**Kick-off: quadcopter with a smartphone mount**

Our control research group wants a small quadcopter whose flight computer is a handheld, docked upright. Students will use it for attitude-control experiments. We build it for ourselves, three a year.

**Handheld (given)**
- iPod touch 4: 111 x 59 x 7.2 mm, 0.1 kg, 30-pin socket in its lower end. This is the whole payload.
- Docked, its full screen stays touchable and both cameras look out level. It comes out without tools.
- Its own motion sensors estimate attitude, so rotor vibration must not spoil their readings.

**Flight**
- Take-off mass 1,150 g, handheld included.
- 7 N of thrust from each rotor.
- Supply 11.1 V, to suit our chargers; no more than 470 W at full throttle.
- At least 8 minutes of hover.
- A separate radio stop must cut all rotors even if the handheld or any other program hangs.

**Handling**
- With blades turning, it stays inside a 900 mm circle, the clear width of our test cage door.
- Indoor use, dry, 10 to 30 °C, hard floor.
- Landings at 0.5 m/s, taken as 85 N over the feet.
- Students replace a motor or a landing leg with hand tools, without opening the centre of the craft.

**Making and cost**
- Our workshop is a prototype shop. There is no money for moulds or dies, and one technician supports the students who assemble.
- Aim for 600 euros per craft in bought parts and material, handheld excluded.

Please come back with a layout, the sizing behind it and an honest list of what still needs testing.

# The design

## What the flights ask

At 1,150 g the craft weighs 11.3 N, so 4 x 7 N gives thrust to spare for control. The frame has two load cases: 7 N up at each rotor, and 85 N up through the feet. The handheld adds a third demand, a quiet place to sit.

## Layout choices

| Choice | Taken | Alternative | Why it loses |
|---|---|---|---|
| Arms | on the diagonals | fore-aft and sideways | For 1 N of change per rotor, diagonals give 4 x 0.194 = 0.78 N m of roll; the other gives 2 x 0.275 = 0.55, and puts a rotor straight ahead of the camera |
| Handheld | upright, socket down | upright on its long side | The socket would point sideways and need a loose lead |
| Reach | 275 mm | 335 mm, the cage limit | The free arm grows from 216 to 276 mm and bends 2.1 times as far |
| Arm | carbon tube 14 x 13 mm | aluminium, same section | 15 g against 8.7 g each, for similar stiffness |

At 275 mm, neighbouring shafts are 389 mm apart, which leaves 159 mm between the 230 mm discs.

## Propeller size, between power and torque

Ideal power for 7 N through a 230 mm disc is 7^1.5 / √(2 x 1.2 x 0.0415) = 59 W. At an assumed overall efficiency of one half, four rotors draw about 470 W, the whole allowance. A 200 mm propeller would need 15% more.

That is 10.6 A per motor. A 900 rpm/V outrunner gives 0.0106 N m/A, so it makes 0.11 N m, its rating; its peak is 0.15 N m. For the same blade shape and thrust, a 254 mm propeller would need 10% more torque. So 230 mm it is, driven directly, with no reducer to buy or align. A circlip under the lower 4 x 9 x 4 mm bearing takes the upward pull.

## Arms and hub

Two octagonal aluminium plates, 1.5 mm thick and 22 mm apart, sandwich the clamps at the arm roots. Bending at a clamp's outer end is 7 x 216 = 1,510 N mm. The tube's section modulus is 69 mm³, so the stress is 22 MPa. Assuming 70 GPa, the tip rises 0.7 mm. A printed ABS arm of that section would rise about 24 mm.

The tube wall is only 0.5 mm, so the clamps are acetal: softer than aluminium and half its density. M3 screws at 0.12 N m pull about 200 N each. Acetal creeps, so a 2 mm cross pin at each end of the tube keeps the rotor upright if the grip relaxes.

## A propeller on a plain 4 mm shaft

A side screw would push the propeller off centre. Instead the M4 nut draws a slit collet into a 10° cone. At 1 N m the nut pulls about 1,250 N. With dry friction of 0.2, the shaft holds 1,250 / tan 21.3° x 0.2 x 2 mm = 1.3 N m, against the 0.15 N m peak.

## A quiet seat for the handheld

The cover carries the dock and stands on four silicone bobbins of 6 N/mm. With 0.16 kg on top it bounces at √(24,000 / 0.16) / 2π = 62 Hz and, by estimate, rocks near 20 Hz. Hover turns the rotors at an estimated 95 Hz. Softer bobbins would isolate better, but would bring the rocking closer to the speeds at which the controller works. The cover's rim has 1.6 mm of room before it stops on the plate.

The pocket hides 16 mm of the handheld; the screen starts at 18 mm. A leaf spring presses it on two rubber liners with an estimated 20 N.

## Power, signals and the stop

Hover at 1.33 kg, the mass I reach below, needs about 150 W on the same assumptions. Four fifths of a 2,650 mAh pack is 23.5 Wh, or 9 minutes. The pack hangs under the hub in a nose, a hoop and a skid, and slides out to the rear. A foam pad and a strap take up its play.

The pack's single main pair feeds a power board, then a fuse and a 20 A controller for each motor. The controllers stand on an aluminium tray over vents in the upper plate; warm air leaves by 14 slots in the cover's rear wall. Phase wires run inside the arms to plug joints beyond their ends.

A gateway board turns the handheld's serial commands into throttle pulses. These pass gates that open only while a radio receiver says "run" and the program keeps retriggering a 0.1 s timer. Fuses and gates are specified, but not drawn on the boards yet. A controller whose own program hangs could ignore the gates; that needs a receiver-driven switch in its supply, which isn't in the model yet.

## Legs

Each foot takes 85 / 4 = 21.25 N. From the plate's edge to the toe is 87 mm, so a 15 x 2 mm strip sees 21.25 x 87 / 10 = 185 MPa. The plates' 5052 yields near that, so the legs are 7075-T6.

## Making three a year

Without moulds, every shape must come from sheet, bar, block or a printer. The cost aim favours stock tube, standard motors and one clamp outline in all 16 places over a moulded carbon frame.

| Pieces | Material | Process | What it asks of the shape |
|---|---|---|---|
| Hub plates | aluminium 5052-H32 | laser | flat, with pressed nuts |
| Controller tray | aluminium 5052-H32 | laser and bend | holes near bends drilled afterwards |
| Legs | aluminium 7075-T6 | laser and bend | 8 mm inside radius, tight for T6: if a trial bend cracks, it must grow |
| Clamp halves, motor seats and jaws | acetal | milling | open from above and below |
| Adapter, collet, washer | aluminium 7075-T6 | turning; collet slit | round, short |
| Cover, cradle, battery nose, hoop, skid | ABS | filament printing | a flat face to print on |
| Phone clip | stainless spring steel 301 | laser and bend | one strip thickness |
| Liners; pad | EPDM; foam | laser | flat outlines |
| Power and gateway boards | FR4 | board line | through holes |

## Assembly and service

1. Press nuts, studs and standoffs into the plates; bolt on the legs and the power board.
2. Lay in lower clamps, pinned tubes and upper clamps; close the hub with 16 screws.
3. Screw each motor to its seat, then clamp the seat on the tube. The motor screws are hidden once the tube is in.
4. Fit tray, controllers, wiring and gateway, then the cover with its dock.
5. Fit battery holder, battery and handheld. Test the stop before the propellers go on.

A motor comes off together with its seat, by its plug joints and four clamp screws; four more screws part the two. A leg comes off with two nuts, once the battery is out.

## Check against the brief

| Target | Verdict |
|---|---|
| Three a year, no moulds or dies | Met: all made pieces are cut, bent, machined or printed |
| 1,150 g | Missed: about 1,260 g of pieces and 70 g of wire, 1,330 g in all (estimate). No single piece can give back 180 g: can your group accept this mass, if hover stays above 8 minutes? |
| 7 N per rotor | To be tested; 28 N would be 2.1 times the real weight |
| 11.1 V, 470 W | Voltage met; power to be tested, with no margin; if it draws more, a larger propeller and motor must follow |
| 8 minutes of hover | To be tested; estimate 9 |
| 900 mm circle | Met: 780 mm |
| 85 N landing | Legs hold: 185 MPa against a yield of about 470; pressed studs and plates to be tested |
| Screen and cameras free, no tools | Cameras (85 mm above the roof) and tool-free removal (a spring clip) met; the screen clears the roof by only 2 mm, so touch along its lower edge is to be tested, and the pocket made shallower if fingers can't reach |
| Vibration at the sensors | To be tested |
| Independent stop | Not met for a hung controller until its supply switch is added; then to be tested on every craft |
| Indoor use, 10 to 30 °C | Controller temperature to be tested |
| Motor and leg replaced without opening the hub | Met: eight screws a motor, two nuts a leg |
| 600 euros | Not costed: a priced parts list is needed before release; stock tube, standard motors and the shared clamp outline serve it |

Weak spots that stay open until mended or agreed with you:
- About three quarters of vertical rotor vibration still passes the bobbins in hover, damping ignored. If it spoils the readings, the bobbins must be softer and stand wider apart, so that the rocking doesn't slow down.
- Full throttle takes the motors' whole rated torque, so only short peaks may go above it. If the motors overheat, a larger size is needed.
- The pocket covers the home button, so students must lift the handheld out to leave a program: does that suit you?
- A broken arm means lifting the upper plate.
- A landing on one leg alone will bend it: a thicker leg, or will you keep spares?
- The propellers have no guards, so they may turn only in your closed test cage, with nobody inside: can you enforce that?
- The main battery pair has no fuse, since a blown one would drop the craft. A short there can start a fire: does your lab allow it, or must a fuse above the 56 A peak go in?

design.py (build123d, millimetres) builds the pieces and their assembly, and ends with product, the parts list, where each made piece names the folder of its shop programs. Its other words: bodies: what moves as one, the first standing still; joins: how the copies of a body hold; joints: a tree, each at 0 in the pose drawn; flexible: thin and springy; cables: drawn only; order: each copy with the way it comes from, and how far; show: about six seconds of the product at work; in_place: wound, tied or threaded where it sits; yearly: how many are made in a year; spec: the ratings, loads, sizes and flows of such a product; drives: what moves each axis; tools: tool points with their payload; balances: it walks, flies, swims or balances. Part 1 of 2:

FILE: design.py
"""Research quadcopter that is flown by an upright handheld. X layout: the screen faces -y, the arms lie on the diagonals."""
import math

from build123d import *


# ---- Airframe
REACH = 275                                     # centre to each rotor axis
ARM_Z = 71
ROTORS = ("near", "right", "far", "left")
ARM_ANGLES = (225, 315, 45, 135)
BLADE_ANGLES = (-24, 26, -100, -23)
SIDES = (0, 90, 180, 270)                       # the hub's open sides: front, right, rear, left
TUBE_D = 14
TUBE_BORE = 13                                  # thin roll-wrapped tube
M3, M3_CLEAR, M3_TAP, M3_HEAD_ROOM, SINK_D = 3, 3.4, 2.5, 6, 7
LEAD_IN, POCKET_LEAD_IN = 0.3, 0.5

# ---- Tube clamps
CLAMP_H, CLAMP_PITCH, COLUMN_R, FLANK_R = 22, 25, 3.5, 12
CLAMP_GAP = 0.5                                 # lets the halves squeeze the tube
CLAMP_L = CLAMP_PITCH + 2 * COLUMN_R
FLANK_Y = CLAMP_PITCH / 2 + math.sqrt((FLANK_R + COLUMN_R) ** 2 - (CLAMP_PITCH / 2) ** 2)
FLANK_END = (CLAMP_PITCH / 2 * FLANK_R / (FLANK_R + COLUMN_R), FLANK_Y - (FLANK_Y - CLAMP_PITCH / 2) * FLANK_R / (FLANK_R + COLUMN_R))
COLUMNS = [(sx * CLAMP_PITCH / 2, sy * CLAMP_PITCH / 2) for sx, sy in ((1, 1), (-1, 1), (-1, -1), (1, -1))]
ROOT = 43                                       # centre to the middle of a root clamp
SEAT_FLOOR = 3.5                                # under the heads of the motor screws
SEAT_HOLE = 8                                   # under the motor's shaft and circlip
CLAMP_WINDOW, CLAMP_WINDOW_R = (20, 16), 3.5    # in the root clamps, which the plates back: leaves a saddle under each pair of screws
CROSS_PIN_D, CROSS_PIN_L = 2, 20                # through the tube, in the split between two screws: it sets the rotor upright and at its reach
CROSS_PIN_PLAY = 0.05                           # in each half's groove, so that the tube is gripped first
CROSS_PINS_AT = (ROOT + CLAMP_PITCH / 2, REACH - CLAMP_PITCH / 2)
TUBE_START = ROOT - CLAMP_L / 2
TUBE_L = REACH - ROOT + CLAMP_L

# ---- Hub plates
PLATE_T, PLATE_HALF, PLATE_CORNER, PLATE_R = 1.5, 55, 30, 1.5
LOWER_TOP, UPPER_Z = ARM_Z - CLAMP_H / 2, ARM_Z + CLAMP_H / 2
LOWER_Z, UPPER_TOP = LOWER_TOP - PLATE_T, UPPER_Z + PLATE_T
WINDOW, WINDOW_R = [(-17, -52), (17, -52), (17, -45), (5, -33), (-5, -33), (-17, -45)], 2.5
CABLE_WINDOW_D = 44
VENT_AT, VENT_L, VENT_W = 37.5, 26, 7           # air for each speed controller
SENSE_HOLE = (-48, 13)
GROMMET_HOLE, GROMMET_WALL, GROMMET_LIP = 5.5, 1, 1
CLINCH_HOLE = 4.2                               # seat of M3 self-clinching nuts and standoffs

# ---- Legs
LEG_W, LEG_T, LEG_SLOPE, FOOT_L, KNEE = 15, 2, 38, 13, 62
LEG_BEND_R = 4 * LEG_T
LEG_START, LEG_HOLES, LEG_STUD_L = 36, (42, 50), 8   # on pressed studs, so that a leg comes off from below
ANKLE = KNEE + (LOWER_Z - LEG_T) / math.tan(math.radians(LEG_SLOPE))
LEG_LINE = [(LEG_START, LOWER_Z - LEG_T / 2), (KNEE, LOWER_Z - LEG_T / 2), (ANKLE, LEG_T / 2), (ANKLE + FOOT_L, LEG_T / 2)]

# ---- Cover
COVER_BASE, COVER_ROOF = (54, 29.5), (38.5, 26)  # half width, half length of a long side
COVER_H, SEAM_W = 73, 0.8
COVER_WALL, ROOF_T = 1.2, 1.6
COVER_FLOAT = 1.6                               # room for the cover to move on its isolators; then its rim stops on the plate
COVER_Z = UPPER_TOP + COVER_FLOAT
ROOF_Z = COVER_Z + COVER_H
NOTCH_D, NOTCH_H = 8.2, 2.4                     # round the heads of the outer hub screws
OUTLET, OUTLET_PITCH, OUTLETS, OUTLET_Z = (4, 16), (7, 19), (7, 2), 51   # slots high in the rear wall let the controllers' warm air out
COVER_SCREW_AT, BOSS_D, INSERT_D, INSERT_L = 47, 8, 4, 5
COVER_KEY = 10                                  # the rear isolator stands aside, so that the cover goes on one way only
# Silicone bobbins of 30 Shore A, 6 N/mm each: the 0.16 kg top rocks near 20 Hz and bounces at 62 Hz, under the rotors' 95 Hz in hover
ISOLATOR_D, ISOLATOR_WAIST, ISOLATOR_H, ISOLATOR_FOOT, ISOLATOR_PLATE, ISOLATOR_THREAD = 6, 5.4, 5, 4.5, 0.5, 4
COVER_BOSS_Z = UPPER_TOP + ISOLATOR_FOOT + ISOLATOR_H + ISOLATOR_PLATE

# ---- Handheld and dock
PHONE_W, PHONE_T, PHONE_H, PHONE_R, PHONE_SHOWS = 59, 7.2, 111, 8, 95
GLASS_T, PHONE_RIM, SCREEN, PHONE_BACK_R = 1, 0.8, (50, 75), 5
PHONE_Z = ROOF_Z + PHONE_SHOWS - PHONE_H
POCKET_FRONT, POCKET_BACK = 0.3, 0.1            # play of the iPod touch 4: the liners bear in front, and the pocket has the shape of its back
POCKET_SIDE, SLOT_SIDE = 0.15, 0.3              # beside it, in the cradle and in the roof
DOCK_BODY, DOCK_TONGUE = (26, 5.6, 8), (21, 1.8, 5.5)           # Apple 30-pin dock plug
CRADLE_W, CRADLE_T, CRADLE_Z = 64, 13, PHONE_Z - DOCK_BODY[2] - 2
CRADLE_SCREW_X, CRADLE_POST_D, CRADLE_LUG = 27, 10, 4.5
CRADLE_SCREW_Y = (-10.5, 12.5)                  # unlike, so that the cradle fits one way only
ROOF_BOSS_D, ROOF_BOSS_H, DOCK_PLAY, DOCK_LEAD_SLOT = 7.5, 7, 0.5, 20
CRADLE_GAP = 0.4                                # under the roof, so that the screws seat the cradle on its bosses
LINER, LINER_AT = (16, 12, 1.5), 17             # friction pads that the clip presses the handheld on
CLIP_T, CLIP_R, CLIP_W, CLIP_FOOT, CLIP_SCREW_PITCH = 0.4, 1.6, 26, (42, 8), 34
CLIP_LEAN, CLIP_FLARE, CLIP_LIP, CLIP_PRELOAD = 29, 35, 4.5, 0.7
CLIP_HOLE, CLIP_PILOT = 3.2, 2.3                # for 2.9 tapping screws
CLIP_Z = CRADLE_Z + 0.5
CLIP_Y, CLIP_KNEE = CRADLE_T / 2 + CLIP_T / 2, CLIP_Z + CLIP_FOOT[1] + 2
CLIP_NOSE_Y = PHONE_T / 2 - CLIP_PRELOAD
CLIP_NOSE_Z = CLIP_KNEE + (CLIP_Y - CLIP_NOSE_Y) / math.tan(math.radians(CLIP_LEAN))
CLIP_LINE = [(CLIP_Y, CLIP_Z), (CLIP_Y, CLIP_KNEE), (CLIP_NOSE_Y, CLIP_NOSE_Z),
             (CLIP_NOSE_Y + CLIP_LIP * math.sin(math.radians(CLIP_FLARE)), CLIP_NOSE_Z + CLIP_LIP * math.cos(math.radians(CLIP_FLARE)))]

# ---- Motor: a 2216-size outrunner, heights from its base
MOTOR_D, MOTOR_H, BASE_H, CAN_Z, CAN_TOP = 29, 34.5, 8.3, 8.7, 28.5
MOTOR_HOLES = [(pitch / 2, angle) for pitch, angle in ((16, 45), (19, 135), (16, 225), (19, 315))]   # the 16 / 19 mm M3 pattern
CAN_BORE, MAGNET_BORE, POLES = 26.8, 23.6, 14
STATOR_D, STATOR_BORE, STATOR_Z, STATOR_H, TEETH, TOOTH_W = 23, 11, 10.5, 16, 12, 1.6
SHAFT_D, SHAFT_OUT = 4, 8.5
CAP_GROOVE, CAP_GROOVE_AT, CAP_HOLE, CAP_HOLES_AT = 0.5, 1.4, 2.8, 10
BEARING_D, BEARING_W, BEARING_Z = 9, 4, (2, 23.5)               # 684ZZ
LEAD_Z = 6

# ---- Propeller and its seat
ADAPTER_D, ADAPTER_H = 13.5, 10.5
STUD_D, STUD_PITCH, STUD_L, STUD_CHAMFER = 4, 0.7, 18.5, 0.5    # M4
SEAT_D, SEAT_L, SEAT_PLAY = 5, 9, 0.03          # for a propeller with a 5 mm bore
RELIEF_D, RELIEF_L = 3, 1.6
# The nut draws the slit collet into the adapter's cone, which shuts it on the motor's shaft
COLLET_D, COLLET_NECK, COLLET_TAPER, COLLET_DRAW, COLLET_SLIT = 8.5, 6.5, 10, 0.7, 0.6
COLLET_BORE_L, COLLET_SLIT_L, COLLET_DRILL, ADAPTER_BORE = 8, 7.5, 3.8, 6.6
COLLET_DRILLED = COLLET_BORE_L + 1.8            # to the drill's point
COLLET_CONE_L, ADAPTER_CONE_L = ((COLLET_D - d) / 2 / math.tan(math.radians(COLLET_TAPER)) for d in (COLLET_NECK, ADAPTER_BORE))
WASHER_D, WASHER_TOP_D, WASHER_H, WASHER_RIM, WASHER_BORE = 18, 9, 4, 1.4, 5.1
PROP_NUT_FLATS, PROP_NUT_H = 7, 3.2             # ISO 4032 M4
PROP_D, PROP_HUB_D, PROP_HUB_H = 230, 12.5, 8
# radius, chord, blade angle, thickness, lead of the chord's middle, its height
BLADE = [(3.5, 7, 32, 4.2, 0, 4), (12, 11, 35, 3.6, 0, 4.1), (22, 17, 33, 2.8, 0, 4.3), (35, 20, 27, 2.3, 0, 4.5), (50, 20.5, 20, 2, 0.3, 5),
         (70, 18, 14.5, 1.7, 0.6, 5.8), (90, 14, 11.5, 1.3, 1, 6.8), (103, 11, 10, 1, 1, 7.6), (111, 7.5, 9, 0.8, 0.5, 8.1), (PROP_D / 2, 3.5, 9, 0.5, -0.5, 8.3)]
ADAPTER_Z = UPPER_Z + MOTOR_H + SHAFT_OUT - COLLET_BORE_L
PROP_Z = ADAPTER_Z + ADAPTER_H

# ---- Battery
BATTERY_W, BATTERY_H, BATTERY_R, BATTERY_Z = 52, 22, 3, 30
BATTERY_L = 132
BATTERY_TOP = BATTERY_Z + BATTERY_H
HOLDER_WALL, HOLDER_OPEN, HOLDER_SHOULDER, HOLDER_START, EAR_OUT = 2, 17, 26.8, 43, 2
HOLDER_W, HOLDER_H = BATTERY_W + 2, BATTERY_H + 3   # takes a full or swollen pack; pad and strap take up the play
HOLDER_AXIS_Z, HOLDER_CEILING = BATTERY_Z + HOLDER_H / 2, BATTERY_Z + HOLDER_H
NOSE_WINDOW = (49, 19)
HOLDER_SCREW, HOOP_L, HOLDER_LEAD_IN = (22, 50), 14, 0.8
SKID_L, SKID_W, SKID_T, SKID_BEVEL = 104, 32, 2, 1   # carries the pack from hoop to nose and shields its belly; its ends lie in dovetails
SKID_LAND, SKID_PLAY, SKID_RAMP, KEEL_T = 0.8, 0.2, 3, 1.6
SKID_Z = BATTERY_Z - SKID_T
PAD_L, PAD_W, PAD_H, PAD_RAMP = 48, 14, 8, (12, 5)   # squeezed by a fifth; the battery slides in under the ramps
STRAP_W, STRAP_T, STRAP_SLOT = 16, 1.2, 2.6
STRAP_X = BATTERY_W / 2 + STRAP_SLOT / 2         # the strap bears on the inner edges of its slots

# ---- Electronics
BOARD_T, BOARD_HOLE = 1.2, 3.2
POWER_D, POWER_TONGUE, POWER_SCREW_PITCH, POWER_STANDOFF = 50, (17, 42), 23, 6
POWER_Z = LOWER_Z + POWER_STANDOFF
POWER_TOP = POWER_Z + BOARD_T
PHASE_D, MOTOR_LEAD_D, FEED_D, MAIN_D, SIGNAL_D = 2.5, 1.8, 2.8, 4.2, 1.3
MAIN_PADS_AT, MAIN_PITCH, MAIN_HOLE, LEAD_TIE_AT = 25, 8.8, 3, 38   # the main leads lie tied on the tongue, their bare ends bent down through it
SENSE_PAD, SENSE_PAD_HOLE = (-21.5, 7.5), 0.85
XT30, XT30_PITCH, XT30_HOLE, XT30_NOSE, XT30_PLUG_H, FEED_AT = (10.2, 5.2, 4.5), 5, 1.8, 5.5, 10, 16   # an XT30 pair for each controller
ESC, ESC_AT = (38, 8, 22), 36.5
TRAY_T, TRAY_D, TRAY_TAB, TRAY_WING, TRAY_LIFT = 1, 58, 18, 30, 7
TRAY_BACK = ESC_AT - ESC[1] / 2
TRAY_LINE = [(CABLE_WINDOW_D / 2 + 1, TRAY_T / 2), (TRAY_BACK - TRAY_T / 2, TRAY_T / 2), (TRAY_BACK - TRAY_T / 2, TRAY_LIFT + ESC[2])]
TIE_W, TIE_T, TIE_AT = 2.5, 1, 11.5
ESC_Z = UPPER_TOP + TRAY_LIFT
POST_AT, POST_H, GATEWAY_HALF = 27.5, 30, 33
POST_KEY = 4                                    # the front post stands aside, so that tray and gateway fit one way only
GATEWAY_Z = UPPER_TOP + TRAY_T + POST_H
PIN, PIN_H, PIN_PITCH, PIN_Y, SOCKET_H, PLUG_H = 0.64, 7, 2.54, 0.4, 3, 11   # Molex KK 254
TAIL_L, PIN_HOLE = 3.4, 1.2                     # solder tails, and the headers' holes
CONTACT_GRIP = 0.04                             # of every plug's sprung contacts
PH_PITCH, PH_Y, PH_PIN, PH_HOLE, PH_BODY, PH_FLOOR, PH_WALL, PH_H = 2, 0.55, 0.5, 0.75, (4.5, 6), 1.7, 0.5, 8   # JST PH
# x, y and turn of the sockets: four controllers and the receiver (KK 254), the dock (PH, three pins), the battery voltage (PH, two pins)
SOCKETS = [(17, -17, 45), (17, 17, 135), (-17, 17, 225), (-17, -17, 315), (5.5, 19, 180)]
DOCK_SOCKET, TAP_SOCKET = (0, -19, 0), (-5.5, 19, 180)
RECEIVER, RECEIVER_ARM = (22, 16, 6), ARM_ANGLES[2]
ANTENNA_D, ANTENNA_L, ANTENNA_AT, ANTENNA_WAY = 5.5, 13, (-33, 78, 70), (-4, 3, 0)
BULLET_D, BULLET_L = 4.4, 22
HXT_L, HXT_D, HXT_NOSE_D, HXT_NOSE_L = 34, 8, 6.8, 20           # HXT 4 mm housing
BATTERY_PLUG_AT, BATTERY_PLUG_TURN = (-127, 90, 39), 162        # the pack's only main lead, unplugged while the craft is parked
BATTERY_SOCKET_AT = (0, PLATE_HALF + 5, POWER_TOP + MAIN_D / 2)  # its mate stands clear behind the hub, where a hand grips it
BALANCE_PLUG, BALANCE_AT, BALANCE_TURN = (7.5, 12, 4), (-65, 100, 35), 235

UP = (Align.CENTER, Align.CENTER, Align.MIN)
DOWN = (Align.CENTER, Align.CENTER, Align.MAX)


def turned(angle, point):
    """The point, turned about the upright axis."""
    c, s = math.cos(math.radians(angle)), math.sin(math.radians(angle))
    return (point[0] * c - point[1] * s, point[0] * s + point[1] * c, *point[2:])


def octagon(half, corner=None):
    corner = corner or half * math.tan(math.pi / 8)
    return [turned(side, (x, -half)) for side in SIDES for x in (-corner, corner)]


def four(x, y):
    return [(x, y), (-x, y), (-x, -y), (x, -y)]


def strip(line, thickness, radius):
    """Side view of a strip that is bent along a centre line."""
    points = [Vector(*p) for p in line]
    normals = [(b - a).normalized().rotate(Axis.Z, 90) for a, b in zip(points, points[1:])]
    mitres = [normals[0], *((a + b) / (1 + a.dot(b)) for a, b in zip(normals, normals[1:])), normals[-1]]
    left, right = ([p + m * side * thickness / 2 for p, m in zip(points, mitres)] for side in (1, -1))
    with BuildSketch(mode=Mode.PRIVATE) as side_view:
        Polygon(*right, *reversed(left), align=None)
        for k in range(1, len(points) - 1):
            inner, outer = (left, right) if normals[k - 1].cross(normals[k]).Z > 0 else (right, left)
            fillet(side_view.vertices().sort_by_distance(inner[k])[0], radius)
            fillet(side_view.vertices().sort_by_distance(outer[k])[0], radius + thickness)
    return side_view.sketch


def turning(profile):
    """Half section (radius, height) of a round piece, upright for a revolve."""
    with BuildSketch(Plane.XZ, mode=Mode.PRIVATE) as section:
        Polygon(*profile, align=None)
    return section.sketch


OUTER_SCREWS = [turned(a, (ROOT + x, y)) for a in ARM_ANGLES for x, y in COLUMNS if x > 0]
INNER_SCREWS = [turned(a, (ROOT + x, y)) for a in ARM_ANGLES for x, y in COLUMNS if x < 0]   # heads down, so that no tip points at the battery
LEG_STUDS = [turned(a, (r, 0)) for a in ARM_ANGLES for r in LEG_HOLES]
MOTOR_SCREWS = [turned(a, (r, 0)) for r, a in MOTOR_HOLES]
COVER_SCREWS = [(0, -COVER_SCREW_AT), (COVER_SCREW_AT, 0), (COVER_KEY, COVER_SCREW_AT), (-COVER_SCREW_AT, 0)]
POSTS = [(POST_KEY, -POST_AT), (POST_AT, 0), (0, POST_AT), (-POST_AT, 0)]
POWER_SCREWS = four(POWER_SCREW_PITCH / 2, POWER_SCREW_PITCH / 2)
HOLDER_SCREWS = four(*HOLDER_SCREW)
PINS = [Pos(x, y) * Rot(0, 0, turn) * Pos(k * PIN_PITCH, PIN_Y) for x, y, turn in SOCKETS for k in (-1, 0, 1)]
ROOF_BOSSES = [(x, y) for x in (-CRADLE_SCREW_X, CRADLE_SCREW_X) for y in CRADLE_SCREW_Y]


# ================================================================ Made pieces
def plate_blank(clinched, plain):
    """Eight hub screws pass through each plate, and end in clinch nuts on the other."""
    with BuildSketch(mode=Mode.PRIVATE) as blank:
        Polygon(*octagon(PLATE_HALF, PLATE_CORNER), align=None)
        fillet(blank.vertices(), PLATE_R)
        for points, d in ((clinched, CLINCH_HOLE), (plain, M3_CLEAR)):
            with Locations(*points):
                Circle(d / 2, mode=Mode.SUBTRACT)
    return blank.sketch


def make_lower_plate():
    with BuildPart() as plate:
        extrude(plate_blank(OUTER_SCREWS, INNER_SCREWS), PLATE_T)
        with BuildSketch() as windows:
            for side in SIDES:
                Polygon(*[turned(side, p) for p in WINDOW], align=None)
            fillet(windows.vertices(), WINDOW_R)
            with Locations((STRAP_X, 0), (-STRAP_X, 0)):
                SlotCenterToCenter(STRAP_W + 1, STRAP_SLOT, rotation=90)
        extrude(amount=PLATE_T, mode=Mode.SUBTRACT)
        with Locations(*LEG_STUDS):
            Hole(M3 / 2)
        with Locations(*POWER_SCREWS, *HOLDER_SCREWS):
            Hole(CLINCH_HOLE / 2)
    return plate.part


def make_upper_plate():
    with BuildPart() as plate:
        extrude(plate_blank(INNER_SCREWS, OUTER_SCREWS), PLATE_T)
        with BuildSketch():
            Circle(CABLE_WINDOW_D / 2)
            with PolarLocations(VENT_AT, len(SIDES)):
                SlotOverall(VENT_L, VENT_W, rotation=90)
            with Locations(*[Rot(0, 0, a) * Pos(ROOT, 0) for a in ARM_ANGLES if a != RECEIVER_ARM]):   # lightening windows
                RectangleRounded(*CLAMP_WINDOW, CLAMP_WINDOW_R)
        extrude(amount=PLATE_T, mode=Mode.SUBTRACT)
        with Locations(*POSTS):
            Hole(CLINCH_HOLE / 2)
        with Locations(*COVER_SCREWS):
            Hole(M3_CLEAR / 2)
        with Locations(SENSE_HOLE):
            Hole(GROMMET_HOLE / 2)
    return plate.part


def make_leg():
    with BuildPart() as leg:
        with BuildSketch(Plane.XZ):
            add(strip(LEG_LINE, LEG_T, LEG_BEND_R))
        extrude(amount=LEG_W / 2, both=True)
        with BuildSketch():                     # round toe
            with Locations((ANKLE + FOOT_L, 0)):
                Rectangle(LEG_W, LEG_W)
            with Locations((ANKLE + FOOT_L - LEG_W / 2, 0)):
                Circle(LEG_W / 2, mode=Mode.SUBTRACT)
        extrude(amount=LEG_T, mode=Mode.SUBTRACT)
        with Locations(*[(r, 0, LOWER_Z) for r in LEG_HOLES]):
            Hole(M3_CLEAR / 2)
    return leg.part


def clamp_half(hole, window=True):
    """Four round columns and two hollow flanks, above a tube that lies along x."""
    half, (x, y) = CLAMP_PITCH / 2, FLANK_END
    with BuildPart(mode=Mode.PRIVATE) as block:
        with BuildSketch(Plane.XY.offset(CLAMP_GAP / 2)):
            with BuildLine():
                Line((CLAMP_L / 2, 0), (CLAMP_L / 2, half))
                RadiusArc((CLAMP_L / 2, half), (x, y), -COLUMN_R)
                RadiusArc((x, y), (-x, y), FLANK_R)
                RadiusArc((-x, y), (-CLAMP_L / 2, half), -COLUMN_R)
                Line((-CLAMP_L / 2, half), (-CLAMP_L / 2, 0))
                mirror(about=Plane.XZ)
            make_face()
        extrude(amount=(CLAMP_H - CLAMP_GAP) / 2)
        Cylinder(TUBE_D / 2, CLAMP_L, rotation=(0, 90, 0), mode=Mode.SUBTRACT)
        with Locations(Plane.XY.offset(CLAMP_GAP / 2).reverse()), Locations(*COLUMNS):
            CounterSinkHole(hole / 2, M3_CLEAR / 2 + LEAD_IN, CLAMP_H / 2, 90)
        with Locations((0, 0, CROSS_PIN_PLAY)), GridLocations(CLAMP_PITCH, 0, 2, 1):   # a groove for the cross pin at either end
            Cylinder(CROSS_PIN_D / 2, CLAMP_PITCH, rotation=(90, 0, 0), mode=Mode.SUBTRACT)
        if window:
            with BuildSketch():
                RectangleRounded(*CLAMP_WINDOW, CLAMP_WINDOW_R)
            extrude(amount=CLAMP_H / 2, mode=Mode.SUBTRACT)
    return block.part


def make_root_clamp():
    with BuildPart() as clamp:
        add(clamp_half(M3_CLEAR))
    return clamp.part


def make_motor_seat():
    with BuildPart() as seat:
        add(clamp_half(M3_CLEAR, window=False))
        Hole(SEAT_HOLE / 2)
        with Locations(*MOTOR_SCREWS):
            Hole(M3_CLEAR / 2)
            Cylinder(M3_HEAD_ROOM / 2, CLAMP_H / 2 - SEAT_FLOOR, align=UP, mode=Mode.SUBTRACT)
    return seat.part


def make_motor_jaw():
    with BuildPart() as jaw:
        add(clamp_half(M3, window=False))
    return jaw.part


def make_adapter():
    r, bore = ADAPTER_D / 2, ADAPTER_BORE / 2
    with BuildPart() as adapter:
        revolve(turning([(COLLET_D / 2, 0), (r - LEAD_IN, 0), (r, LEAD_IN), (r, ADAPTER_H - LEAD_IN), (r - LEAD_IN, ADAPTER_H),
                         (bore + LEAD_IN, ADAPTER_H), (bore, ADAPTER_H - LEAD_IN), (bore, ADAPTER_CONE_L)]), Axis.Z)
    return adapter.part


def make_collet():
    stud, bore, drill, seat = STUD_D / 2, SHAFT_D / 2, COLLET_DRILL / 2, (SEAT_D - SEAT_PLAY) / 2
    shoulder, neck, top = ADAPTER_H - COLLET_DRAW, ADAPTER_H + SEAT_L, ADAPTER_H + STUD_L
    with BuildPart() as collet:
        revolve(turning([(bore + LEAD_IN, 0), (COLLET_D / 2, 0), (COLLET_NECK / 2, COLLET_CONE_L), (COLLET_NECK / 2, shoulder), (seat, shoulder),
                         (seat, neck - LEAD_IN), (seat - LEAD_IN, neck), (RELIEF_D / 2, neck), (RELIEF_D / 2, neck + RELIEF_L), (stud, neck + RELIEF_L),
                         (stud, top - STUD_CHAMFER), (stud - STUD_CHAMFER, top), (0, top), (0, COLLET_DRILLED), (drill, COLLET_DRILLED - drill / math.tan(math.radians(59))),
                         (drill, COLLET_BORE_L), (bore, COLLET_BORE_L), (bore, LEAD_IN)]), Axis.Z)
        with BuildSketch():                     # four jaws
            Rectangle(ADAPTER_D, COLLET_SLIT)
            Rectangle(COLLET_SLIT, ADAPTER_D)
        extrude(amount=COLLET_SLIT_L, mode=Mode.SUBTRACT)
    return collet.part


def make_prop_washer():
    r, bore = WASHER_D / 2, WASHER_BORE / 2
    with BuildPart() as washer:
        revolve(turning([(bore + LEAD_IN, 0), (r, 0), (r, WASHER_RIM), (WASHER_TOP_D / 2, WASHER_H), (bore + LEAD_IN, WASHER_H),
                         (bore, WASHER_H - LEAD_IN), (bore, LEAD_IN)]), Axis.Z)
    return washer.part


def cover_section(z, inset=0):
    f = z / COVER_H
    half, corner = (a + (b - a) * f for a, b in zip(COVER_BASE, COVER_ROOF))
    with BuildSketch(Plane.XY.offset(z), mode=Mode.PRIVATE) as section:
        Polygon(*octagon(half - inset, corner - inset * math.tan(math.pi / 8)), align=None)
    return section.sketch


def pocket_section(z, side, flare=0):
    """The handheld's section with its play: square in front and round behind, so that it goes in one way only."""
    with BuildSketch(Plane.XY.offset(z), mode=Mode.PRIVATE) as section:
        with Locations((0, (POCKET_BACK - POCKET_FRONT) / 2)):
            Rectangle(PHONE_W + 2 * (side + flare), PHONE_T + POCKET_FRONT + POCKET_BACK + 2 * flare)
        fillet(section.vertices().group_by(Axis.Y)[-1], PHONE_BACK_R + flare)
    return section.sketch


def make_cover():
    ceiling, boss_z = COVER_H - ROOF_T, COVER_BOSS_Z - COVER_Z
    seam = [turned(ARM_ANGLES[0], (sum(size) / math.sqrt(2), 0, z)) for size, z in ((COVER_BASE, 0), (COVER_ROOF, COVER_H))]
    with BuildPart() as cover:
        loft([cover_section(0), cover_section(COVER_H)], ruled=True)
        loft([cover_section(0, COVER_WALL), cover_section(ceiling, COVER_WALL)], ruled=True, mode=Mode.SUBTRACT)
        with BuildPart():                       # four brackets on the long walls stand on the isolators
            for side, screw in zip(SIDES, COVER_SCREWS):
                out = Vector(turned(side, (0, -1)))
                with BuildSketch(Plane(Vector(*screw, boss_z) + out * BOSS_D / 2, x_dir=out, z_dir=(0, 0, 1))) as bracket:
                    SlotCenterToCenter(BOSS_D, BOSS_D)
                extrude(amount=INSERT_L + 2.5)
                extrude(Pos(0, 0, INSERT_L + 2.5) * bracket.sketch, 2 * BOSS_D, dir=out + (0, 0, 1.2))
            loft([cover_section(0, COVER_WALL / 2), cover_section(ceiling, COVER_WALL / 2)], ruled=True, mode=Mode.INTERSECT)
        with Locations(*[(x, y, ceiling - ROOF_BOSS_H) for x, y in ROOF_BOSSES]):   # carry the cradle
            Cylinder(ROOF_BOSS_D / 2, ROOF_BOSS_H, align=UP)
        with Locations(*[(x, y, boss_z) for x, y in COVER_SCREWS], *[(x, y, ceiling - ROOF_BOSS_H) for x, y in ROOF_BOSSES]):   # for the inserts
            Cylinder(INSERT_D / 2, INSERT_L + 1.5, align=UP, mode=Mode.SUBTRACT)
            Cone(INSERT_D / 2 + LEAD_IN, INSERT_D / 2, LEAD_IN, align=UP, mode=Mode.SUBTRACT)
        extrude(pocket_section(ceiling, SLOT_SIDE), ROOF_T, mode=Mode.SUBTRACT)
        loft([pocket_section(COVER_H - POCKET_LEAD_IN, SLOT_SIDE), pocket_section(COVER_H, SLOT_SIDE, POCKET_LEAD_IN)], ruled=True, mode=Mode.SUBTRACT)
        with BuildSketch(Plane.XZ.offset(-COVER_BASE[0])), Locations((0, OUTLET_Z)), GridLocations(*OUTLET_PITCH, *OUTLETS):
            SlotOverall(OUTLET[1], OUTLET[0], rotation=90)
        extrude(amount=COVER_BASE[0] / 2, mode=Mode.SUBTRACT)
        with Locations(*OUTER_SCREWS):
            Cylinder(NOTCH_D / 2, NOTCH_H, align=UP, mode=Mode.SUBTRACT)
        slope = Vector(seam[1]) - Vector(seam[0])
        with Locations(Plane(Vector(seam[0]) + slope / 2, x_dir=turned(ARM_ANGLES[0], (0, 1, 0)), z_dir=slope)):
            Box(SEAM_W, 0.6, slope.length + 2, mode=Mode.SUBTRACT)
    return cover.part


def phone_form(width, thickness):
    """The handheld's outside: a flat face toward -y, and a back that is rounded on all sides."""
    with BuildPart(mode=Mode.PRIVATE) as form:
        with BuildSketch(Plane.XZ), Locations((0, PHONE_H / 2)):
            RectangleRounded(width, PHONE_H, PHONE_R)
        extrude(amount=thickness / 2, both=True)
        fillet(form.faces().sort_by(Axis.Y)[-1].edges(), PHONE_BACK_R)
    return form.part


def make_dock_cradle():
    """Takes the handheld's lower end and the dock plug"""
    ceiling, floor = ROOF_Z - ROOF_T - CRADLE_Z, PHONE_Z - CRADLE_Z
    height, post_h = ceiling - CRADLE_GAP, ceiling - ROOF_BOSS_H
    with BuildPart() as cradle:
        with BuildSketch():
            RectangleRounded(CRADLE_W, CRADLE_T, 2)
            SlotOverall(DOCK_LEAD_SLOT, DOCK_BODY[1], mode=Mode.SUBTRACT)
        extrude(amount=height)
        with BuildSketch(), Locations((0, sum(CRADLE_SCREW_Y) / 2)), GridLocations(2 * CRADLE_SCREW_X, 0, 2, 1):
            SlotCenterToCenter(CRADLE_SCREW_Y[1] - CRADLE_SCREW_Y[0], CRADLE_POST_D, rotation=90)
        extrude(amount=post_h)
        with Locations(*ROOF_BOSSES):
            Hole(M3_CLEAR / 2)
            Cylinder(SINK_D / 2, post_h - CRADLE_LUG, align=UP, mode=Mode.SUBTRACT)
            with Locations((0, 0, post_h - CRADLE_LUG)):
                Cone(SINK_D / 2, M3_CLEAR / 2, (SINK_D - M3_CLEAR) / 2, align=UP, mode=Mode.SUBTRACT)
        with Locations((0, (POCKET_BACK - POCKET_FRONT) / 2, floor)):
            add(phone_form(PHONE_W + 2 * POCKET_SIDE, PHONE_T + POCKET_FRONT + POCKET_BACK), mode=Mode.SUBTRACT)
        with BuildSketch(Plane.XY.offset(floor)):
            with Locations(*[(x, -PHONE_T / 2 - LINER[2] / 2) for x in (-LINER_AT, LINER_AT)]):
                Rectangle(LINER[0] + 0.6, LINER[2])
            with Locations((0, CRADLE_T / 2)):
                Rectangle(CLIP_W + 1, CRADLE_T)
        extrude(amount=height, mode=Mode.SUBTRACT)
        loft([pocket_section(height - POCKET_LEAD_IN, POCKET_SIDE), pocket_section(height, POCKET_SIDE, POCKET_LEAD_IN)], ruled=True, mode=Mode.SUBTRACT)
        with BuildSketch(Plane.XY.offset(floor - DOCK_BODY[2])):
            Rectangle(DOCK_BODY[0] + DOCK_PLAY, DOCK_BODY[1] + DOCK_PLAY)
        extrude(amount=height, mode=Mode.SUBTRACT)
        with Locations(Plane((0, CRADLE_T / 2, CLIP_Z + CLIP_FOOT[1] / 2 - CRADLE_Z), x_dir=(1, 0, 0), z_dir=(0, 1, 0))):
            with GridLocations(CLIP_SCREW_PITCH, 0, 2, 1):
                Hole(CLIP_PILOT / 2, 8)
    return cradle.part


def make_phone_clip():
    """Leaf spring that presses the handheld against the liners"""
    with BuildPart() as clip:
        with BuildSketch(Plane.YZ):
            add(strip(CLIP_LINE, CLIP_T, CLIP_R))
        extrude(amount=CLIP_W / 2, both=True)
        with BuildSketch(Plane.XZ.offset(-CRADLE_T / 2)):
            with Locations((0, CLIP_Z + CLIP_FOOT[1] / 2)):
                RectangleRounded(*CLIP_FOOT, 2)
                with GridLocations(CLIP_SCREW_PITCH, 0, 2, 1):
                    Circle(CLIP_HOLE / 2, mode=Mode.SUBTRACT)
        extrude(amount=-CLIP_T)
    return clip.part


def make_slot_liner():
    with BuildPart() as liner:
        with BuildSketch():
            RectangleRounded(LINER[0], LINER[1], 1)
        extrude(amount=LINER[2])
    return liner.part


def make_controller_tray():
    """A ring of aluminium sheet with four upright backs, which lead the controllers' heat into the upper plate; each stands over a vent"""
    with BuildPart(mode=Mode.PRIVATE) as back:
        with BuildSketch(Plane.XZ):
            add(strip(TRAY_LINE, TRAY_T, TRAY_T))
        extrude(amount=TRAY_TAB / 2, both=True)
        with BuildSketch(Plane.YZ.offset(TRAY_BACK)), Locations((0, TRAY_LIFT + ESC[2] / 2)):
            RectangleRounded(TRAY_WING, ESC[2], PLATE_R)
        extrude(amount=-TRAY_T)
    with BuildPart() as tray:
        Cylinder(TRAY_D / 2, TRAY_T, align=UP)
        with PolarLocations(0, len(SIDES)):
            add(back.part)
        Hole(CABLE_WINDOW_D / 2)
        with Locations(*POSTS):
            Hole(M3_CLEAR / 2)
    return tray.part


def skid_section(y, play=0):
    """The skid's dovetail, upright across the battery."""
    half = SKID_W / 2 + play
    edge = [(half, SKID_Z), (half, SKID_Z + SKID_LAND), (half - SKID_BEVEL, BATTERY_Z)]
    with BuildSketch(Plane.XZ.offset(-y), mode=Mode.PRIVATE) as section:
        Polygon(*edge, *[(-x, z) for x, z in reversed(edge)], align=None)
    return section.sketch


def battery_holder(length, mouth, cover_screw):
    """A stirrup that hangs from the lower plate's front rim; its shoulders pass inside the hub's clinch nuts. mouth: the face that the battery enters."""
    outer, low, groove_end = HOLDER_W / 2 + HOLDER_WALL, BATTERY_Z - HOLDER_WALL, -SKID_L / 2 - SKID_PLAY
    side = [(outer, low), (outer, BATTERY_TOP), (HOLDER_SHOULDER, HOLDER_CEILING + HOLDER_WALL), (HOLDER_SHOULDER, LOWER_Z)]
    with BuildPart(mode=Mode.PRIVATE) as holder:
        with BuildSketch(Plane.XZ.offset(HOLDER_START)) as section:
            Polygon(*side, *[(-x, z) for x, z in reversed(side)], align=None)
            fillet(section.vertices().group_by(Axis.Y)[0], BATTERY_R + HOLDER_WALL)
            with Locations((0, HOLDER_AXIS_Z)):
                RectangleRounded(HOLDER_W, HOLDER_H, BATTERY_R, mode=Mode.SUBTRACT)
            with Locations((0, LOWER_Z)):
                Rectangle(2 * HOLDER_OPEN, BATTERY_H, mode=Mode.SUBTRACT)
        extrude(amount=length)
        for depth, flare in ((0, HOLDER_LEAD_IN), (2 * HOLDER_LEAD_IN, 0)):
            with BuildSketch(mouth.offset(-depth)):
                RectangleRounded(HOLDER_W + 2 * flare, HOLDER_H + 2 * flare, BATTERY_R + flare)
        loft(ruled=True, mode=Mode.SUBTRACT)
        with BuildSketch(Plane.YZ):             # a keel under the skid's groove
            Polygon((-HOLDER_START, low), (groove_end - SKID_RAMP, low), (groove_end - 1, low - KEEL_T), (-HOLDER_START, low - KEEL_T), align=None)
        extrude(amount=SKID_W / 2 + HOLDER_WALL, both=True)
        extrude(skid_section(groove_end, SKID_PLAY), SKID_L / 2, dir=(0, 1, 0), mode=Mode.SUBTRACT)
        with BuildSketch(Plane.YZ):             # a ramp from the skid onto the floor
            Polygon((groove_end, BATTERY_Z), (groove_end - SKID_RAMP, BATTERY_Z), (groove_end, BATTERY_Z - HOLDER_LEAD_IN), align=None)
        extrude(amount=SKID_W / 2 - SKID_BEVEL, both=True, mode=Mode.SUBTRACT)
        with Locations((HOLDER_SCREW[0], -HOLDER_SCREW[1]), (-HOLDER_SCREW[0], -HOLDER_SCREW[1])):
            Hole(M3_CLEAR / 2)
            Cylinder(SINK_D / 2, HOLDER_CEILING, align=UP, mode=Mode.SUBTRACT)
            with Locations((0, 0, HOLDER_CEILING)):
                Cone(SINK_D / 2, M3_CLEAR / 2, (SINK_D - M3_CLEAR) / 2, align=UP, mode=Mode.SUBTRACT)
        with Locations(cover_screw):            # way for the driver to the cover screw
            Hole(M3_HEAD_ROOM / 2)
    return holder.part


def make_battery_nose():
    front, outer = BATTERY_L / 2 + HOLDER_WALL, HOLDER_W / 2 + HOLDER_WALL
    with BuildPart() as nose:
        add(battery_holder(front - HOLDER_START, Plane((0, -HOLDER_START, HOLDER_AXIS_Z), (1, 0, 0), (0, 1, 0)), COVER_SCREWS[0]))
        with BuildSketch(Plane.XZ.offset(front)):
            with Locations((0, HOLDER_AXIS_Z)):
                RectangleRounded(HOLDER_W, HOLDER_H, BATTERY_R)
            with Locations((0, BATTERY_Z + BATTERY_H / 2 + 1)):
                RectangleRounded(*NOSE_WINDOW, 2, mode=Mode.SUBTRACT)
        extrude(amount=-HOLDER_WALL)
        with BuildSketch(Plane.XZ.offset(front)):   # flared ears
            Polygon((outer - 1, BATTERY_TOP - 3), (outer, BATTERY_TOP - 3), (outer + EAR_OUT, HOLDER_CEILING), (outer, LOWER_Z), (HOLDER_SHOULDER - 1, LOWER_Z), align=None)
            mirror(about=Plane.YZ)
        extrude(amount=PLATE_HALF - front)
    return nose.part


def make_battery_hoop():
    with BuildPart() as hoop:
        add(battery_holder(HOOP_L, Plane((0, -HOLDER_START - HOOP_L, HOLDER_AXIS_Z), (1, 0, 0), (0, -1, 0)), turned(180, COVER_SCREWS[2])))
    return hoop.part


def make_battery_skid():
    """The floor from hoop to nose, with ways for the driver to the cover screws and the inner hub screws"""
    with BuildPart() as skid:
        extrude(skid_section(0), SKID_L / 2, both=True)
        chamfer(skid.faces().sort_by(Axis.Z)[-1].edges().filter_by(Axis.X), HOLDER_LEAD_IN)
        with BuildSketch():
            with Locations(*COVER_SCREWS[0::2], *[turned(180, p) for p in COVER_SCREWS[0::2]]):   # either end may lead
                Circle(M3_HEAD_ROOM / 2)
            for x, y in INNER_SCREWS:
                SlotCenterPoint((x + math.copysign(M3, x), y), (x, y), M3_HEAD_ROOM)
        extrude(amount=BATTERY_Z, mode=Mode.SUBTRACT)
    return skid.part


def make_battery_pad():
    with BuildPart() as pad:
        with BuildSketch():
            end, (run, rise) = PAD_L / 2, PAD_RAMP
            Polygon((-end, 0), (-end, rise - PAD_H), (run - end, -PAD_H), (end - run, -PAD_H), (end, rise - PAD_H), (end, 0), align=None)
        extrude(amount=PAD_W)
    return pad.part


def make_power_board():
    """A disc with a tongue that leads the main pair out between the rear clamps"""
    with BuildPart() as board:
        with BuildSketch() as outline:
            Circle(POWER_D / 2)
            Rectangle(*POWER_TONGUE, align=(Align.CENTER, Align.MIN))
            fillet(outline.vertices().group_by(Axis.Y)[-2], 3)
            fillet(outline.vertices().group_by(Axis.Y)[-1], 1)
        extrude(amount=BOARD_T)
        with Locations(*POWER_SCREWS):
            Hole(BOARD_HOLE / 2)
        with PolarLocations(FEED_AT, len(SIDES)), GridLocations(0, XT30_PITCH, 1, 2):
            Hole(XT30_HOLE / 2)
        with Locations((0, MAIN_PADS_AT)), GridLocations(MAIN_PITCH, 0, 2, 1):
            Hole(MAIN_HOLE / 2)
        with Locations(SENSE_PAD):
            Hole(SENSE_PAD_HOLE / 2)
    return board.part


def make_gateway_board():
    with BuildPart() as board:
        with BuildSketch() as outline:
            Polygon(*octagon(GATEWAY_HALF), align=None)
            fillet(outline.vertices(), 1)
        extrude(amount=BOARD_T)
        with Locations(*POSTS):
            Hole(BOARD_HOLE / 2)
        with Locations(*PINS):
            Hole(PIN_HOLE / 2)
        for (x, y, turn), pins in ((DOCK_SOCKET, 3), (TAP_SOCKET, 2)):
            with Locations(Pos(x, y) * Rot(0, 0, turn) * Pos(0, PH_Y)), GridLocations(PH_PITCH, 0, pins, 1):
                Hole(PH_HOLE / 2)
    return board.part


# ================================================================ The bought motor, opened up
def make_motor_base():
    r, seat, tube, top = MOTOR_D / 2, BEARING_D / 2, STATOR_BORE / 2, BEARING_Z[1] + BEARING_W
    with BuildPart() as base:
        revolve(turning([(seat, 0), (r - 1, 0), (r, 1), (r, BASE_H), (r - 1.5, BASE_H), (r - 1.5, 5), (tube + 0.7, 5), (tube + 0.7, STATOR_Z), (tube, STATOR_Z),
                         (tube, top), (seat, top), (seat, BEARING_Z[1]), (seat - 0.5, BEARING_Z[1]), (seat - 0.5, BEARING_Z[0] + BEARING_W), (seat, BEARING_Z[0] + BEARING_W)]), Axis.Z)
        for side in SIDES:                      # cooling slots; the leads leave by the outer one
            with BuildSketch(Plane((0, 0, LEAD_Z - 0.6), x_dir=turned(side, (0, 1, 0)), z_dir=turned(side, (1, 0, 0))).offset(r)):
                SlotOverall(11, 3.4 if side == 0 else 2.4)
            extrude(amount=-4, mode=Mode.SUBTRACT)
        with PolarLocations(9.5, 4):
            Cylinder(2.2, 5, align=UP, mode=Mode.SUBTRACT)
        with Locations(*MOTOR_SCREWS):
            Cylinder(M3 / 2, 5, align=UP, mode=Mode.SUBTRACT)
    return base.part


def make_motor_stator():
    with BuildPart() as stator:
        with BuildSketch(Plane.XY.offset(STATOR_Z)):
            Circle(STATOR_D / 2)
            Circle(STATOR_D / 2 - 0.9, mode=Mode.SUBTRACT)
            with PolarLocations(STATOR_D / 2, TEETH, start_angle=180 / TEETH):
                Rectangle(3, 1.4, mode=Mode.SUBTRACT)
            with PolarLocations((STATOR_D + STATOR_BORE) / 4, TEETH):
                Rectangle(5, TOOTH_W)
            Circle(STATOR_BORE / 2 + 1.2)
            Circle(STATOR_BORE / 2, mode=Mode.SUBTRACT)
        extrude(amount=STATOR_H)
    return stator.part


def make_motor_winding():
    inner, outer, head = STATOR_BORE / 2 + 1.5, STATOR_D / 2 - 1.2, 1.8
    with BuildPart() as winding:
        with Locations((0, 0, LEAD_Z - 0.5)):   # the ring that links the coils to the three leads
            Cylinder(outer, STATOR_Z - head - LEAD_Z + 0.8, align=UP)
            Cylinder(inner - 0.2, STATOR_Z, align=UP, mode=Mode.SUBTRACT)
        for k in range(TEETH):
            angle = 360 * k / TEETH
            with BuildSketch(Plane((0, 0, STATOR_Z + STATOR_H / 2), x_dir=turned(angle, (0, 1, 0)), z_dir=turned(angle, (1, 0, 0))).offset(inner)):
                RectangleRounded(TOOTH_W + 2, STATOR_H + 2 * head, 1.2)
                Rectangle(TOOTH_W, STATOR_H, mode=Mode.SUBTRACT)
            extrude(amount=outer - inner - 0.2)
    return winding.part


def make_motor_can():
    with BuildPart() as can:
        revolve(turning([(CAN_BORE / 2, CAN_Z), (MOTOR_D / 2, CAN_Z), (MOTOR_D / 2, CAN_TOP), (CAN_BORE / 2, CAN_TOP)]), Axis.Z)
    return can.part


def make_motor_magnets():
    """Fourteen poles on their spacing ring"""
    with BuildPart() as magnets:
        revolve(turning([(MAGNET_BORE / 2, CAN_Z), (CAN_BORE / 2, CAN_Z), (CAN_BORE / 2, CAN_TOP - 1.5), (MAGNET_BORE / 2, CAN_TOP - 1.5)]), Axis.Z)
        with Locations((0, 0, STATOR_Z - 0.5)), PolarLocations(CAN_BORE / 2, POLES):
            Box(5, 1.2, CAN_TOP, align=UP, mode=Mode.SUBTRACT)
    return magnets.part


def make_motor_cap():
    r, bore, foot, ceiling = MOTOR_D / 2, SHAFT_D / 2, BEARING_Z[1] + BEARING_W, MOTOR_H - 1.8
    groove = MOTOR_H - CAP_GROOVE_AT            # turned round the rim, above the slots
    with BuildPart() as cap:
        revolve(turning([(bore, foot), (2.8, foot), (2.8, foot + 0.5), (4, foot + 0.5), (4, ceiling), (r - 2.2, ceiling), (r - 2.2, CAN_TOP - 1.5), (CAN_BORE / 2, CAN_TOP - 1.5),
                         (CAN_BORE / 2, CAN_TOP), (r, CAN_TOP), (r, groove - CAP_GROOVE), (r - CAP_GROOVE, groove), (r, groove + CAP_GROOVE),
                         (r, MOTOR_H - LEAD_IN), (r - LEAD_IN, MOTOR_H), (bore, MOTOR_H)]), Axis.Z)
        for side in SIDES:
            with BuildSketch(Plane((0, 0, ceiling - 1.4), x_dir=turned(side, (0, 1, 0)), z_dir=turned(side, (1, 0, 0))).offset(r)):
                SlotOverall(13, 2)
            extrude(amount=-5, mode=Mode.SUBTRACT)
        with Locations((0, 0, MOTOR_H)), PolarLocations(CAP_HOLES_AT, 4):
            CounterSinkHole(CAP_HOLE / 2, CAP_HOLE / 2 + POCKET_LEAD_IN, 3, 90)
    return cap.part


def make_motor_shaft():
    r, top, groove = SHAFT_D / 2, MOTOR_H + SHAFT_OUT, BEARING_Z[0]
    with BuildPart() as shaft:
        revolve(turning([(0, 0.4), (r, 0.4), (r, groove - 0.65), (1.6, groove - 0.65), (1.6, groove), (r, groove), (r, MOTOR_H), (r - 0.01, MOTOR_H),
                         (r - 0.01, top - LEAD_IN), (r - LEAD_IN, top), (0, top)]), Axis.Z)
    return shaft.part


def make_ring(outside, bore, height, align=UP):
    with BuildPart() as ring:
        Cylinder(outside / 2, height, align=align)
        Hole(bore / 2)
    return ring.part


def make_circlip():
    with BuildPart() as clip:
        with BuildSketch():
            Circle(3.5)
            Circle(1.6, mode=Mode.SUBTRACT)
            Rectangle(4, 2.7, align=(Align.MIN, Align.CENTER), mode=Mode.SUBTRACT)
        extrude(amount=0.6)
    return clip.part


# ================================================================ Other bought pieces
def make_propeller(hand):
    """hand 1 turns anticlockwise seen from above, -1 clockwise."""
    shape = [(-0.5, 0.06), (-0.2, 0.6), (0.15, 0.9), (0.42, 0.55), (0.5, 0), (0.42, -0.2), (0.15, -0.1), (-0.2, -0.03), (-0.5, -0.06)]
    with BuildPart() as propeller:
        Cylinder(PROP_HUB_D / 2, PROP_HUB_H, align=UP)
        sections = []
        for r, chord, angle, thick, lead, z in BLADE:
            foil = [turned(angle, (u * chord, (v - 0.35) * thick)) for u, v in shape]
            points = [(r, hand * (lead + y), z + rise) for y, rise in foil]
            sections.append(Wire([Edge.make_spline([Vector(p) for p in points], parameters=list(range(len(points)))), Edge.make_line(points[-1], points[0])]))
        blade = Solid.make_loft(sections)
        with PolarLocations(0, 2):
            add(blade)
        Hole(SEAT_D / 2)
    return propeller.part


def make_arm_tube():
    with BuildPart() as tube:
        with BuildSketch(Plane.YZ):
            Circle(TUBE_D / 2)
            Circle(TUBE_BORE / 2, mode=Mode.SUBTRACT)
        extrude(amount=TUBE_L)
        chamfer(tube.edges().filter_by(GeomType.CIRCLE), LEAD_IN / 2)
        with Locations(Plane.XZ), Locations(*[(r - TUBE_START, 0) for r in CROSS_PINS_AT]):
            Hole(CROSS_PIN_D / 2)
    return tube.part


def make_cross_pin():
    with BuildPart() as pin:
        Cylinder(CROSS_PIN_D / 2, CROSS_PIN_L, align=UP)
        chamfer(pin.edges().filter_by(GeomType.CIRCLE), 0.2)
    return pin.part


def make_handheld():
    face = Plane.XZ.offset(PHONE_T / 2)
    with BuildPart() as body:
        add(phone_form(PHONE_W, PHONE_T))
        with BuildSketch(face), Locations((0, PHONE_H / 2)):
            RectangleRounded(PHONE_W - 2 * PHONE_RIM, PHONE_H - 2 * PHONE_RIM, PHONE_R - PHONE_RIM)
        extrude(amount=-GLASS_T, mode=Mode.SUBTRACT)
        Box(DOCK_TONGUE[0] - CONTACT_GRIP, DOCK_TONGUE[1] - CONTACT_GRIP, DOCK_TONGUE[2] + 0.5, align=UP, mode=Mode.SUBTRACT)
        with BuildSketch(Plane.XY.offset(PHONE_H - 1)), Locations((16, -1)):    # sleep button
            SlotOverall(9, 2.2)
        extrude(amount=1.6)
        with Locations((19, PHONE_T / 2, PHONE_H - 10)):                        # rear camera
            Cylinder(3, 1, rotation=(90, 0, 0), mode=Mode.SUBTRACT)
    return body.part


def make_handheld_glass():
    face = Plane.XZ.offset(PHONE_T / 2)
    with BuildPart() as glass:
        with BuildSketch(face), Locations((0, PHONE_H / 2)):
            RectangleRounded(PHONE_W - 2 * PHONE_RIM, PHONE_H - 2 * PHONE_RIM, PHONE_R - PHONE_RIM)
        extrude(amount=-GLASS_T)
        with BuildSketch(face):
            with Locations((0, PHONE_H / 2)):
                Rectangle(*SCREEN)
            with Locations((0, 9)):             # home button
                Circle(5.5)
        extrude(amount=-0.15, mode=Mode.SUBTRACT)
        with Locations(face), Locations((0, PHONE_H - 9)):                      # front camera
            Hole(1.4)
    return glass.part


def make_block(size, radius):
    """A sleeved or wrapped unit that lies along x."""
    with BuildPart() as block:
        Box(*size, align=UP)
        fillet(block.edges().filter_by(Axis.X), radius)
    return block.part


def make_band(corners, thickness, breadth):
    """A closed strap or tie round a section in the XZ plane. corners: x, z and radius, up its right side."""
    corners = corners + [(-x, z, r) for x, z, r in reversed(corners)]
    with BuildSketch(Plane.XZ, mode=Mode.PRIVATE) as held:
        Polygon(*[(x, z) for x, z, _ in corners], align=None)
        for x, z, radius in corners:
            fillet(held.vertices().sort_by_distance((x, z, 0))[0], radius)
    with BuildPart() as band:
        with BuildSketch(Plane.XZ):
            add(held.sketch_local)
            offset(amount=thickness)
            add(held.sketch_local, mode=Mode.SUBTRACT)
        extrude(amount=breadth / 2, both=True)
    return band.part


def make_dock_plug():
    with BuildPart() as plug:
        Box(*DOCK_BODY, align=DOWN)
        Box(*DOCK_TONGUE, align=UP)
        chamfer(plug.faces().sort_by(Axis.Z)[-1].edges(), POCKET_LEAD_IN)
    return plug.part

def xt30_key(inset):
    """The XT30's keyed section: the corners at the minus pole are cut off."""
    w, h = XT30[0] / 2 - inset, XT30[1] / 2 - inset
    with BuildSketch(mode=Mode.PRIVATE) as key:
        Rectangle(2 * w, 2 * h)
        chamfer(key.vertices().group_by(Axis.X)[0], h / 2)
    return key.sketch


def make_feed_socket():
    with BuildPart() as socket:
        extrude(xt30_key(0), XT30[2])
        extrude(xt30_key(0.7), XT30[2] + XT30_NOSE)
        chamfer(socket.faces().sort_by(Axis.Z)[-1].edges(), LEAD_IN)
        with GridLocations(XT30_PITCH, 0, 2, 1):
            Cylinder(XT30_HOLE / 2 - 0.1, TAIL_L - 0.4, align=DOWN)
    return socket.part


def make_feed_plug():
    with BuildPart() as plug:
        extrude(xt30_key(0), XT30_PLUG_H)
        extrude(xt30_key(0.7 + CONTACT_GRIP / 2), XT30_NOSE + 0.2, mode=Mode.SUBTRACT)
    return plug.part


def make_hxt_housing():
    """Two shrouded 4 mm bullets, a nose beside a sleeve, so that two housings mate one way only; the leads enter at x = 0."""
    shoulder = HXT_L - HXT_NOSE_L
    with BuildPart() as housing:
        with BuildSketch(Plane.YZ):
            with GridLocations(HXT_D, 0, 2, 1):
                Circle(HXT_D / 2)
            Rectangle(HXT_D, HXT_D / 2)
        extrude(amount=shoulder)
        for y, outside, bore in ((HXT_D / 2, HXT_NOSE_D, 4), (-HXT_D / 2, HXT_D, HXT_NOSE_D + 0.1)):
            with BuildSketch(Plane.YZ.offset(shoulder)), Locations((y, 0)):
                Circle(outside / 2)
                Circle(bore / 2, mode=Mode.SUBTRACT)
            extrude(amount=HXT_NOSE_L)
    return housing.part


def make_balance_plug():
    with BuildPart() as plug:
        Box(*BALANCE_PLUG, align=(Align.MIN, Align.CENTER, Align.CENTER))
        with Locations((0, 0, BALANCE_PLUG[2] / 2)), GridLocations(0, 7.5, 1, 2):
            Box(BALANCE_PLUG[0], 1, 0.8, align=(Align.MIN, Align.CENTER, Align.MIN))
    return plug.part


def make_bullet_joint():
    r, half = BULLET_D / 2, BULLET_L / 2
    with BuildPart() as joint:
        revolve(turning([(0, -half), (r - 0.7, -half), (r, 2 - half), (r, 1), (r - 0.3, 1.5), (r, 2), (r, half - 4), (r - 0.9, half), (0, half)]), Axis.Z)
    return joint.part


def make_antenna():
    with BuildPart() as antenna:
        Cylinder(ANTENNA_D / 2, ANTENNA_L, align=UP)
        fillet(antenna.edges().filter_by(GeomType.CIRCLE), 1.2)
    return antenna.part


def make_signal_socket():
    with BuildPart() as socket:
        Box(3 * PIN_PITCH, 5.8, SOCKET_H, align=UP)
        with Locations((0, -2.4)):              # keying wall
            Box(2 * PIN_PITCH, 1, SOCKET_H + 8, align=UP)
        with Locations((0, PIN_Y)), GridLocations(PIN_PITCH, 0, 3, 1):
            Box(PIN, PIN, SOCKET_H, align=UP, mode=Mode.SUBTRACT)
    return socket.part


def make_socket_pin():
    with BuildPart() as pin:
        Box(PIN, PIN, TAIL_L + SOCKET_H + PIN_H, align=UP)
    return pin.part


def make_signal_plug():
    with BuildPart() as plug:
        with Locations((0, PIN_Y)):
            Box(3 * PIN_PITCH, 4.6, PLUG_H, align=UP)
            with GridLocations(PIN_PITCH, 0, 3, 1):
                Box(PIN - CONTACT_GRIP, PIN - CONTACT_GRIP, PLUG_H, align=UP, mode=Mode.SUBTRACT)
                with Locations((0, 0, PIN_H - 1)):
                    Box(1.8, 1.8, PLUG_H, align=UP, mode=Mode.SUBTRACT)
        with Locations((0, -2.3)), GridLocations(2 * PIN_PITCH + 1.4, 0, 2, 1):
            Box(1, 0.8, PLUG_H, align=UP)
    return plug.part


def make_ph_socket(pins):
    width, (depth, height) = (pins + 1) * PH_PITCH, PH_BODY
    with BuildPart() as socket:
        Box(width, depth, height, align=UP)
        with Locations((0, 0, PH_FLOOR)):
            Box(width - 2 * PH_WALL, depth - 2 * PH_WALL, height, align=UP, mode=Mode.SUBTRACT)
            with Locations((0, depth / 2)):     # keyway
                Box(width / 2, depth, height, align=UP, mode=Mode.SUBTRACT)
        with Locations((0, PH_Y)), GridLocations(PH_PITCH, 0, pins, 1):
            Box(PH_PIN, PH_PIN, TAIL_L, align=DOWN)
    return socket.part


def make_ph_plug(pins):
    width, depth = (pins + 1) * PH_PITCH, PH_BODY[0]
    with BuildPart() as plug:
        with BuildSketch(Plane.XY.offset(PH_FLOOR)):
            Rectangle(width - 2 * PH_WALL + CONTACT_GRIP, depth - 2 * PH_WALL + CONTACT_GRIP)
            Rectangle(width / 2 - 0.2, depth / 2, align=(Align.CENTER, Align.MIN))
        extrude(amount=PH_H - PH_FLOOR)
    return plug.part


def make_grommet(hole, grip):
    neck, lip, bore = hole / 2, hole / 2 + GROMMET_LIP, hole / 2 - GROMMET_WALL
    with BuildPart() as grommet:
        revolve(turning([(bore, -GROMMET_LIP), (lip, -GROMMET_LIP), (lip, 0), (neck, 0), (neck, grip), (lip, grip),
                         (lip, grip + GROMMET_LIP), (bore, grip + GROMMET_LIP)]), Axis.Z)
    return grommet.part


def make_isolator():
    r = ISOLATOR_D / 2
    with BuildPart() as rubber:
        with BuildSketch(Plane.XZ):
            with BuildLine():
                Polyline((r, ISOLATOR_H), (0, ISOLATOR_H), (0, 0), (r, 0))
                ThreePointArc((r, 0), (ISOLATOR_WAIST / 2, ISOLATOR_H / 2), (r, ISOLATOR_H))
            make_face()
        revolve(axis=Axis.Z)
    return rubber.part


def make_isolator_foot():
    with BuildPart() as foot:
        Cylinder(ISOLATOR_D / 2, ISOLATOR_FOOT, align=UP)
        Cylinder(M3 / 2, ISOLATOR_THREAD, align=UP, mode=Mode.SUBTRACT)
    return foot.part


def make_isolator_stud():
    with BuildPart() as stud:
        Cylinder(ISOLATOR_D / 2, ISOLATOR_PLATE, align=DOWN)
        Cylinder(M3 / 2, ISOLATOR_THREAD, align=UP)
        chamfer(stud.faces().sort_by(Axis.Z)[-1].edges(), LEAD_IN)
    return stud.part


def make_board_post():
    with BuildPart() as post:
        with BuildSketch():
            RegularPolygon(2.75, 6, major_radius=False)
        extrude(amount=POST_H)
        Cylinder(M3 / 2, 6, align=DOWN)
        with Locations((0, 0, POST_H)):
            Hole(M3 / 2, 7)
    return post.part


def make_screw(d, length, head, key=0):
    """head: its outline from the bearing face up; key: hexagon socket across flats, or 0 for a cross recess."""
    top = head[-1][1]
    with BuildPart() as screw:
        revolve(turning([(0, -length), (d / 2 - 0.35, -length), (d / 2, 0.35 - length), (d / 2, head[0][1]), *[p for p in head if p[0] != d / 2], (0, top)]), Axis.Z)
        with BuildSketch(Plane.XY.offset(top)):
            if key:
                RegularPolygon(key / 2, 6, major_radius=False)
            else:
                Rectangle(2.8, 0.7)
                Rectangle(0.7, 2.8)
        extrude(amount=-1.2, mode=Mode.SUBTRACT)
    return screw.part


PAN_HEAD = [(2.8, 0), (2.8, 1.1), (2.4, 1.9), (1.6, 2.4)]
BUTTON_HEAD = [(2.85, 0), (2.85, 0.25), (2.6, 0.66), (1.3, 1.65)]
FLAT_HEAD = [(1.5, -1.86), (3.36, 0)]


def make_lock_nut(d, flats, hexagon, height):
    with BuildPart() as nut:
        with BuildSketch():
            RegularPolygon(flats / 2, 6, major_radius=False)
        extrude(amount=hexagon)
        Cylinder(flats / 2 - 0.2, height, align=UP)
        fillet(nut.faces().sort_by(Axis.Z)[-1].edges(), 0.5)
        Hole(d / 2)
    return nut.part


def make_prop_nut():
    with BuildPart() as nut:
        with BuildSketch():
            RegularPolygon(PROP_NUT_FLATS / 2, 6, major_radius=False)
        extrude(amount=PROP_NUT_H)
        Hole(STUD_D / 2)
    return nut.part


def make_leg_stud():
    with BuildPart() as stud:
        Cylinder(M3 / 2, LEG_STUD_L, align=UP)
        chamfer(stud.faces().sort_by(Axis.Z)[-1].edges(), 0.35)
    return stud.part


def make_clinch_nut():
    with BuildPart() as nut:
        Cylinder(3.15, 1.5, align=UP)
        Cylinder(CLINCH_HOLE / 2, 0.9, align=DOWN)
        Hole(M3 / 2)
    return nut.part
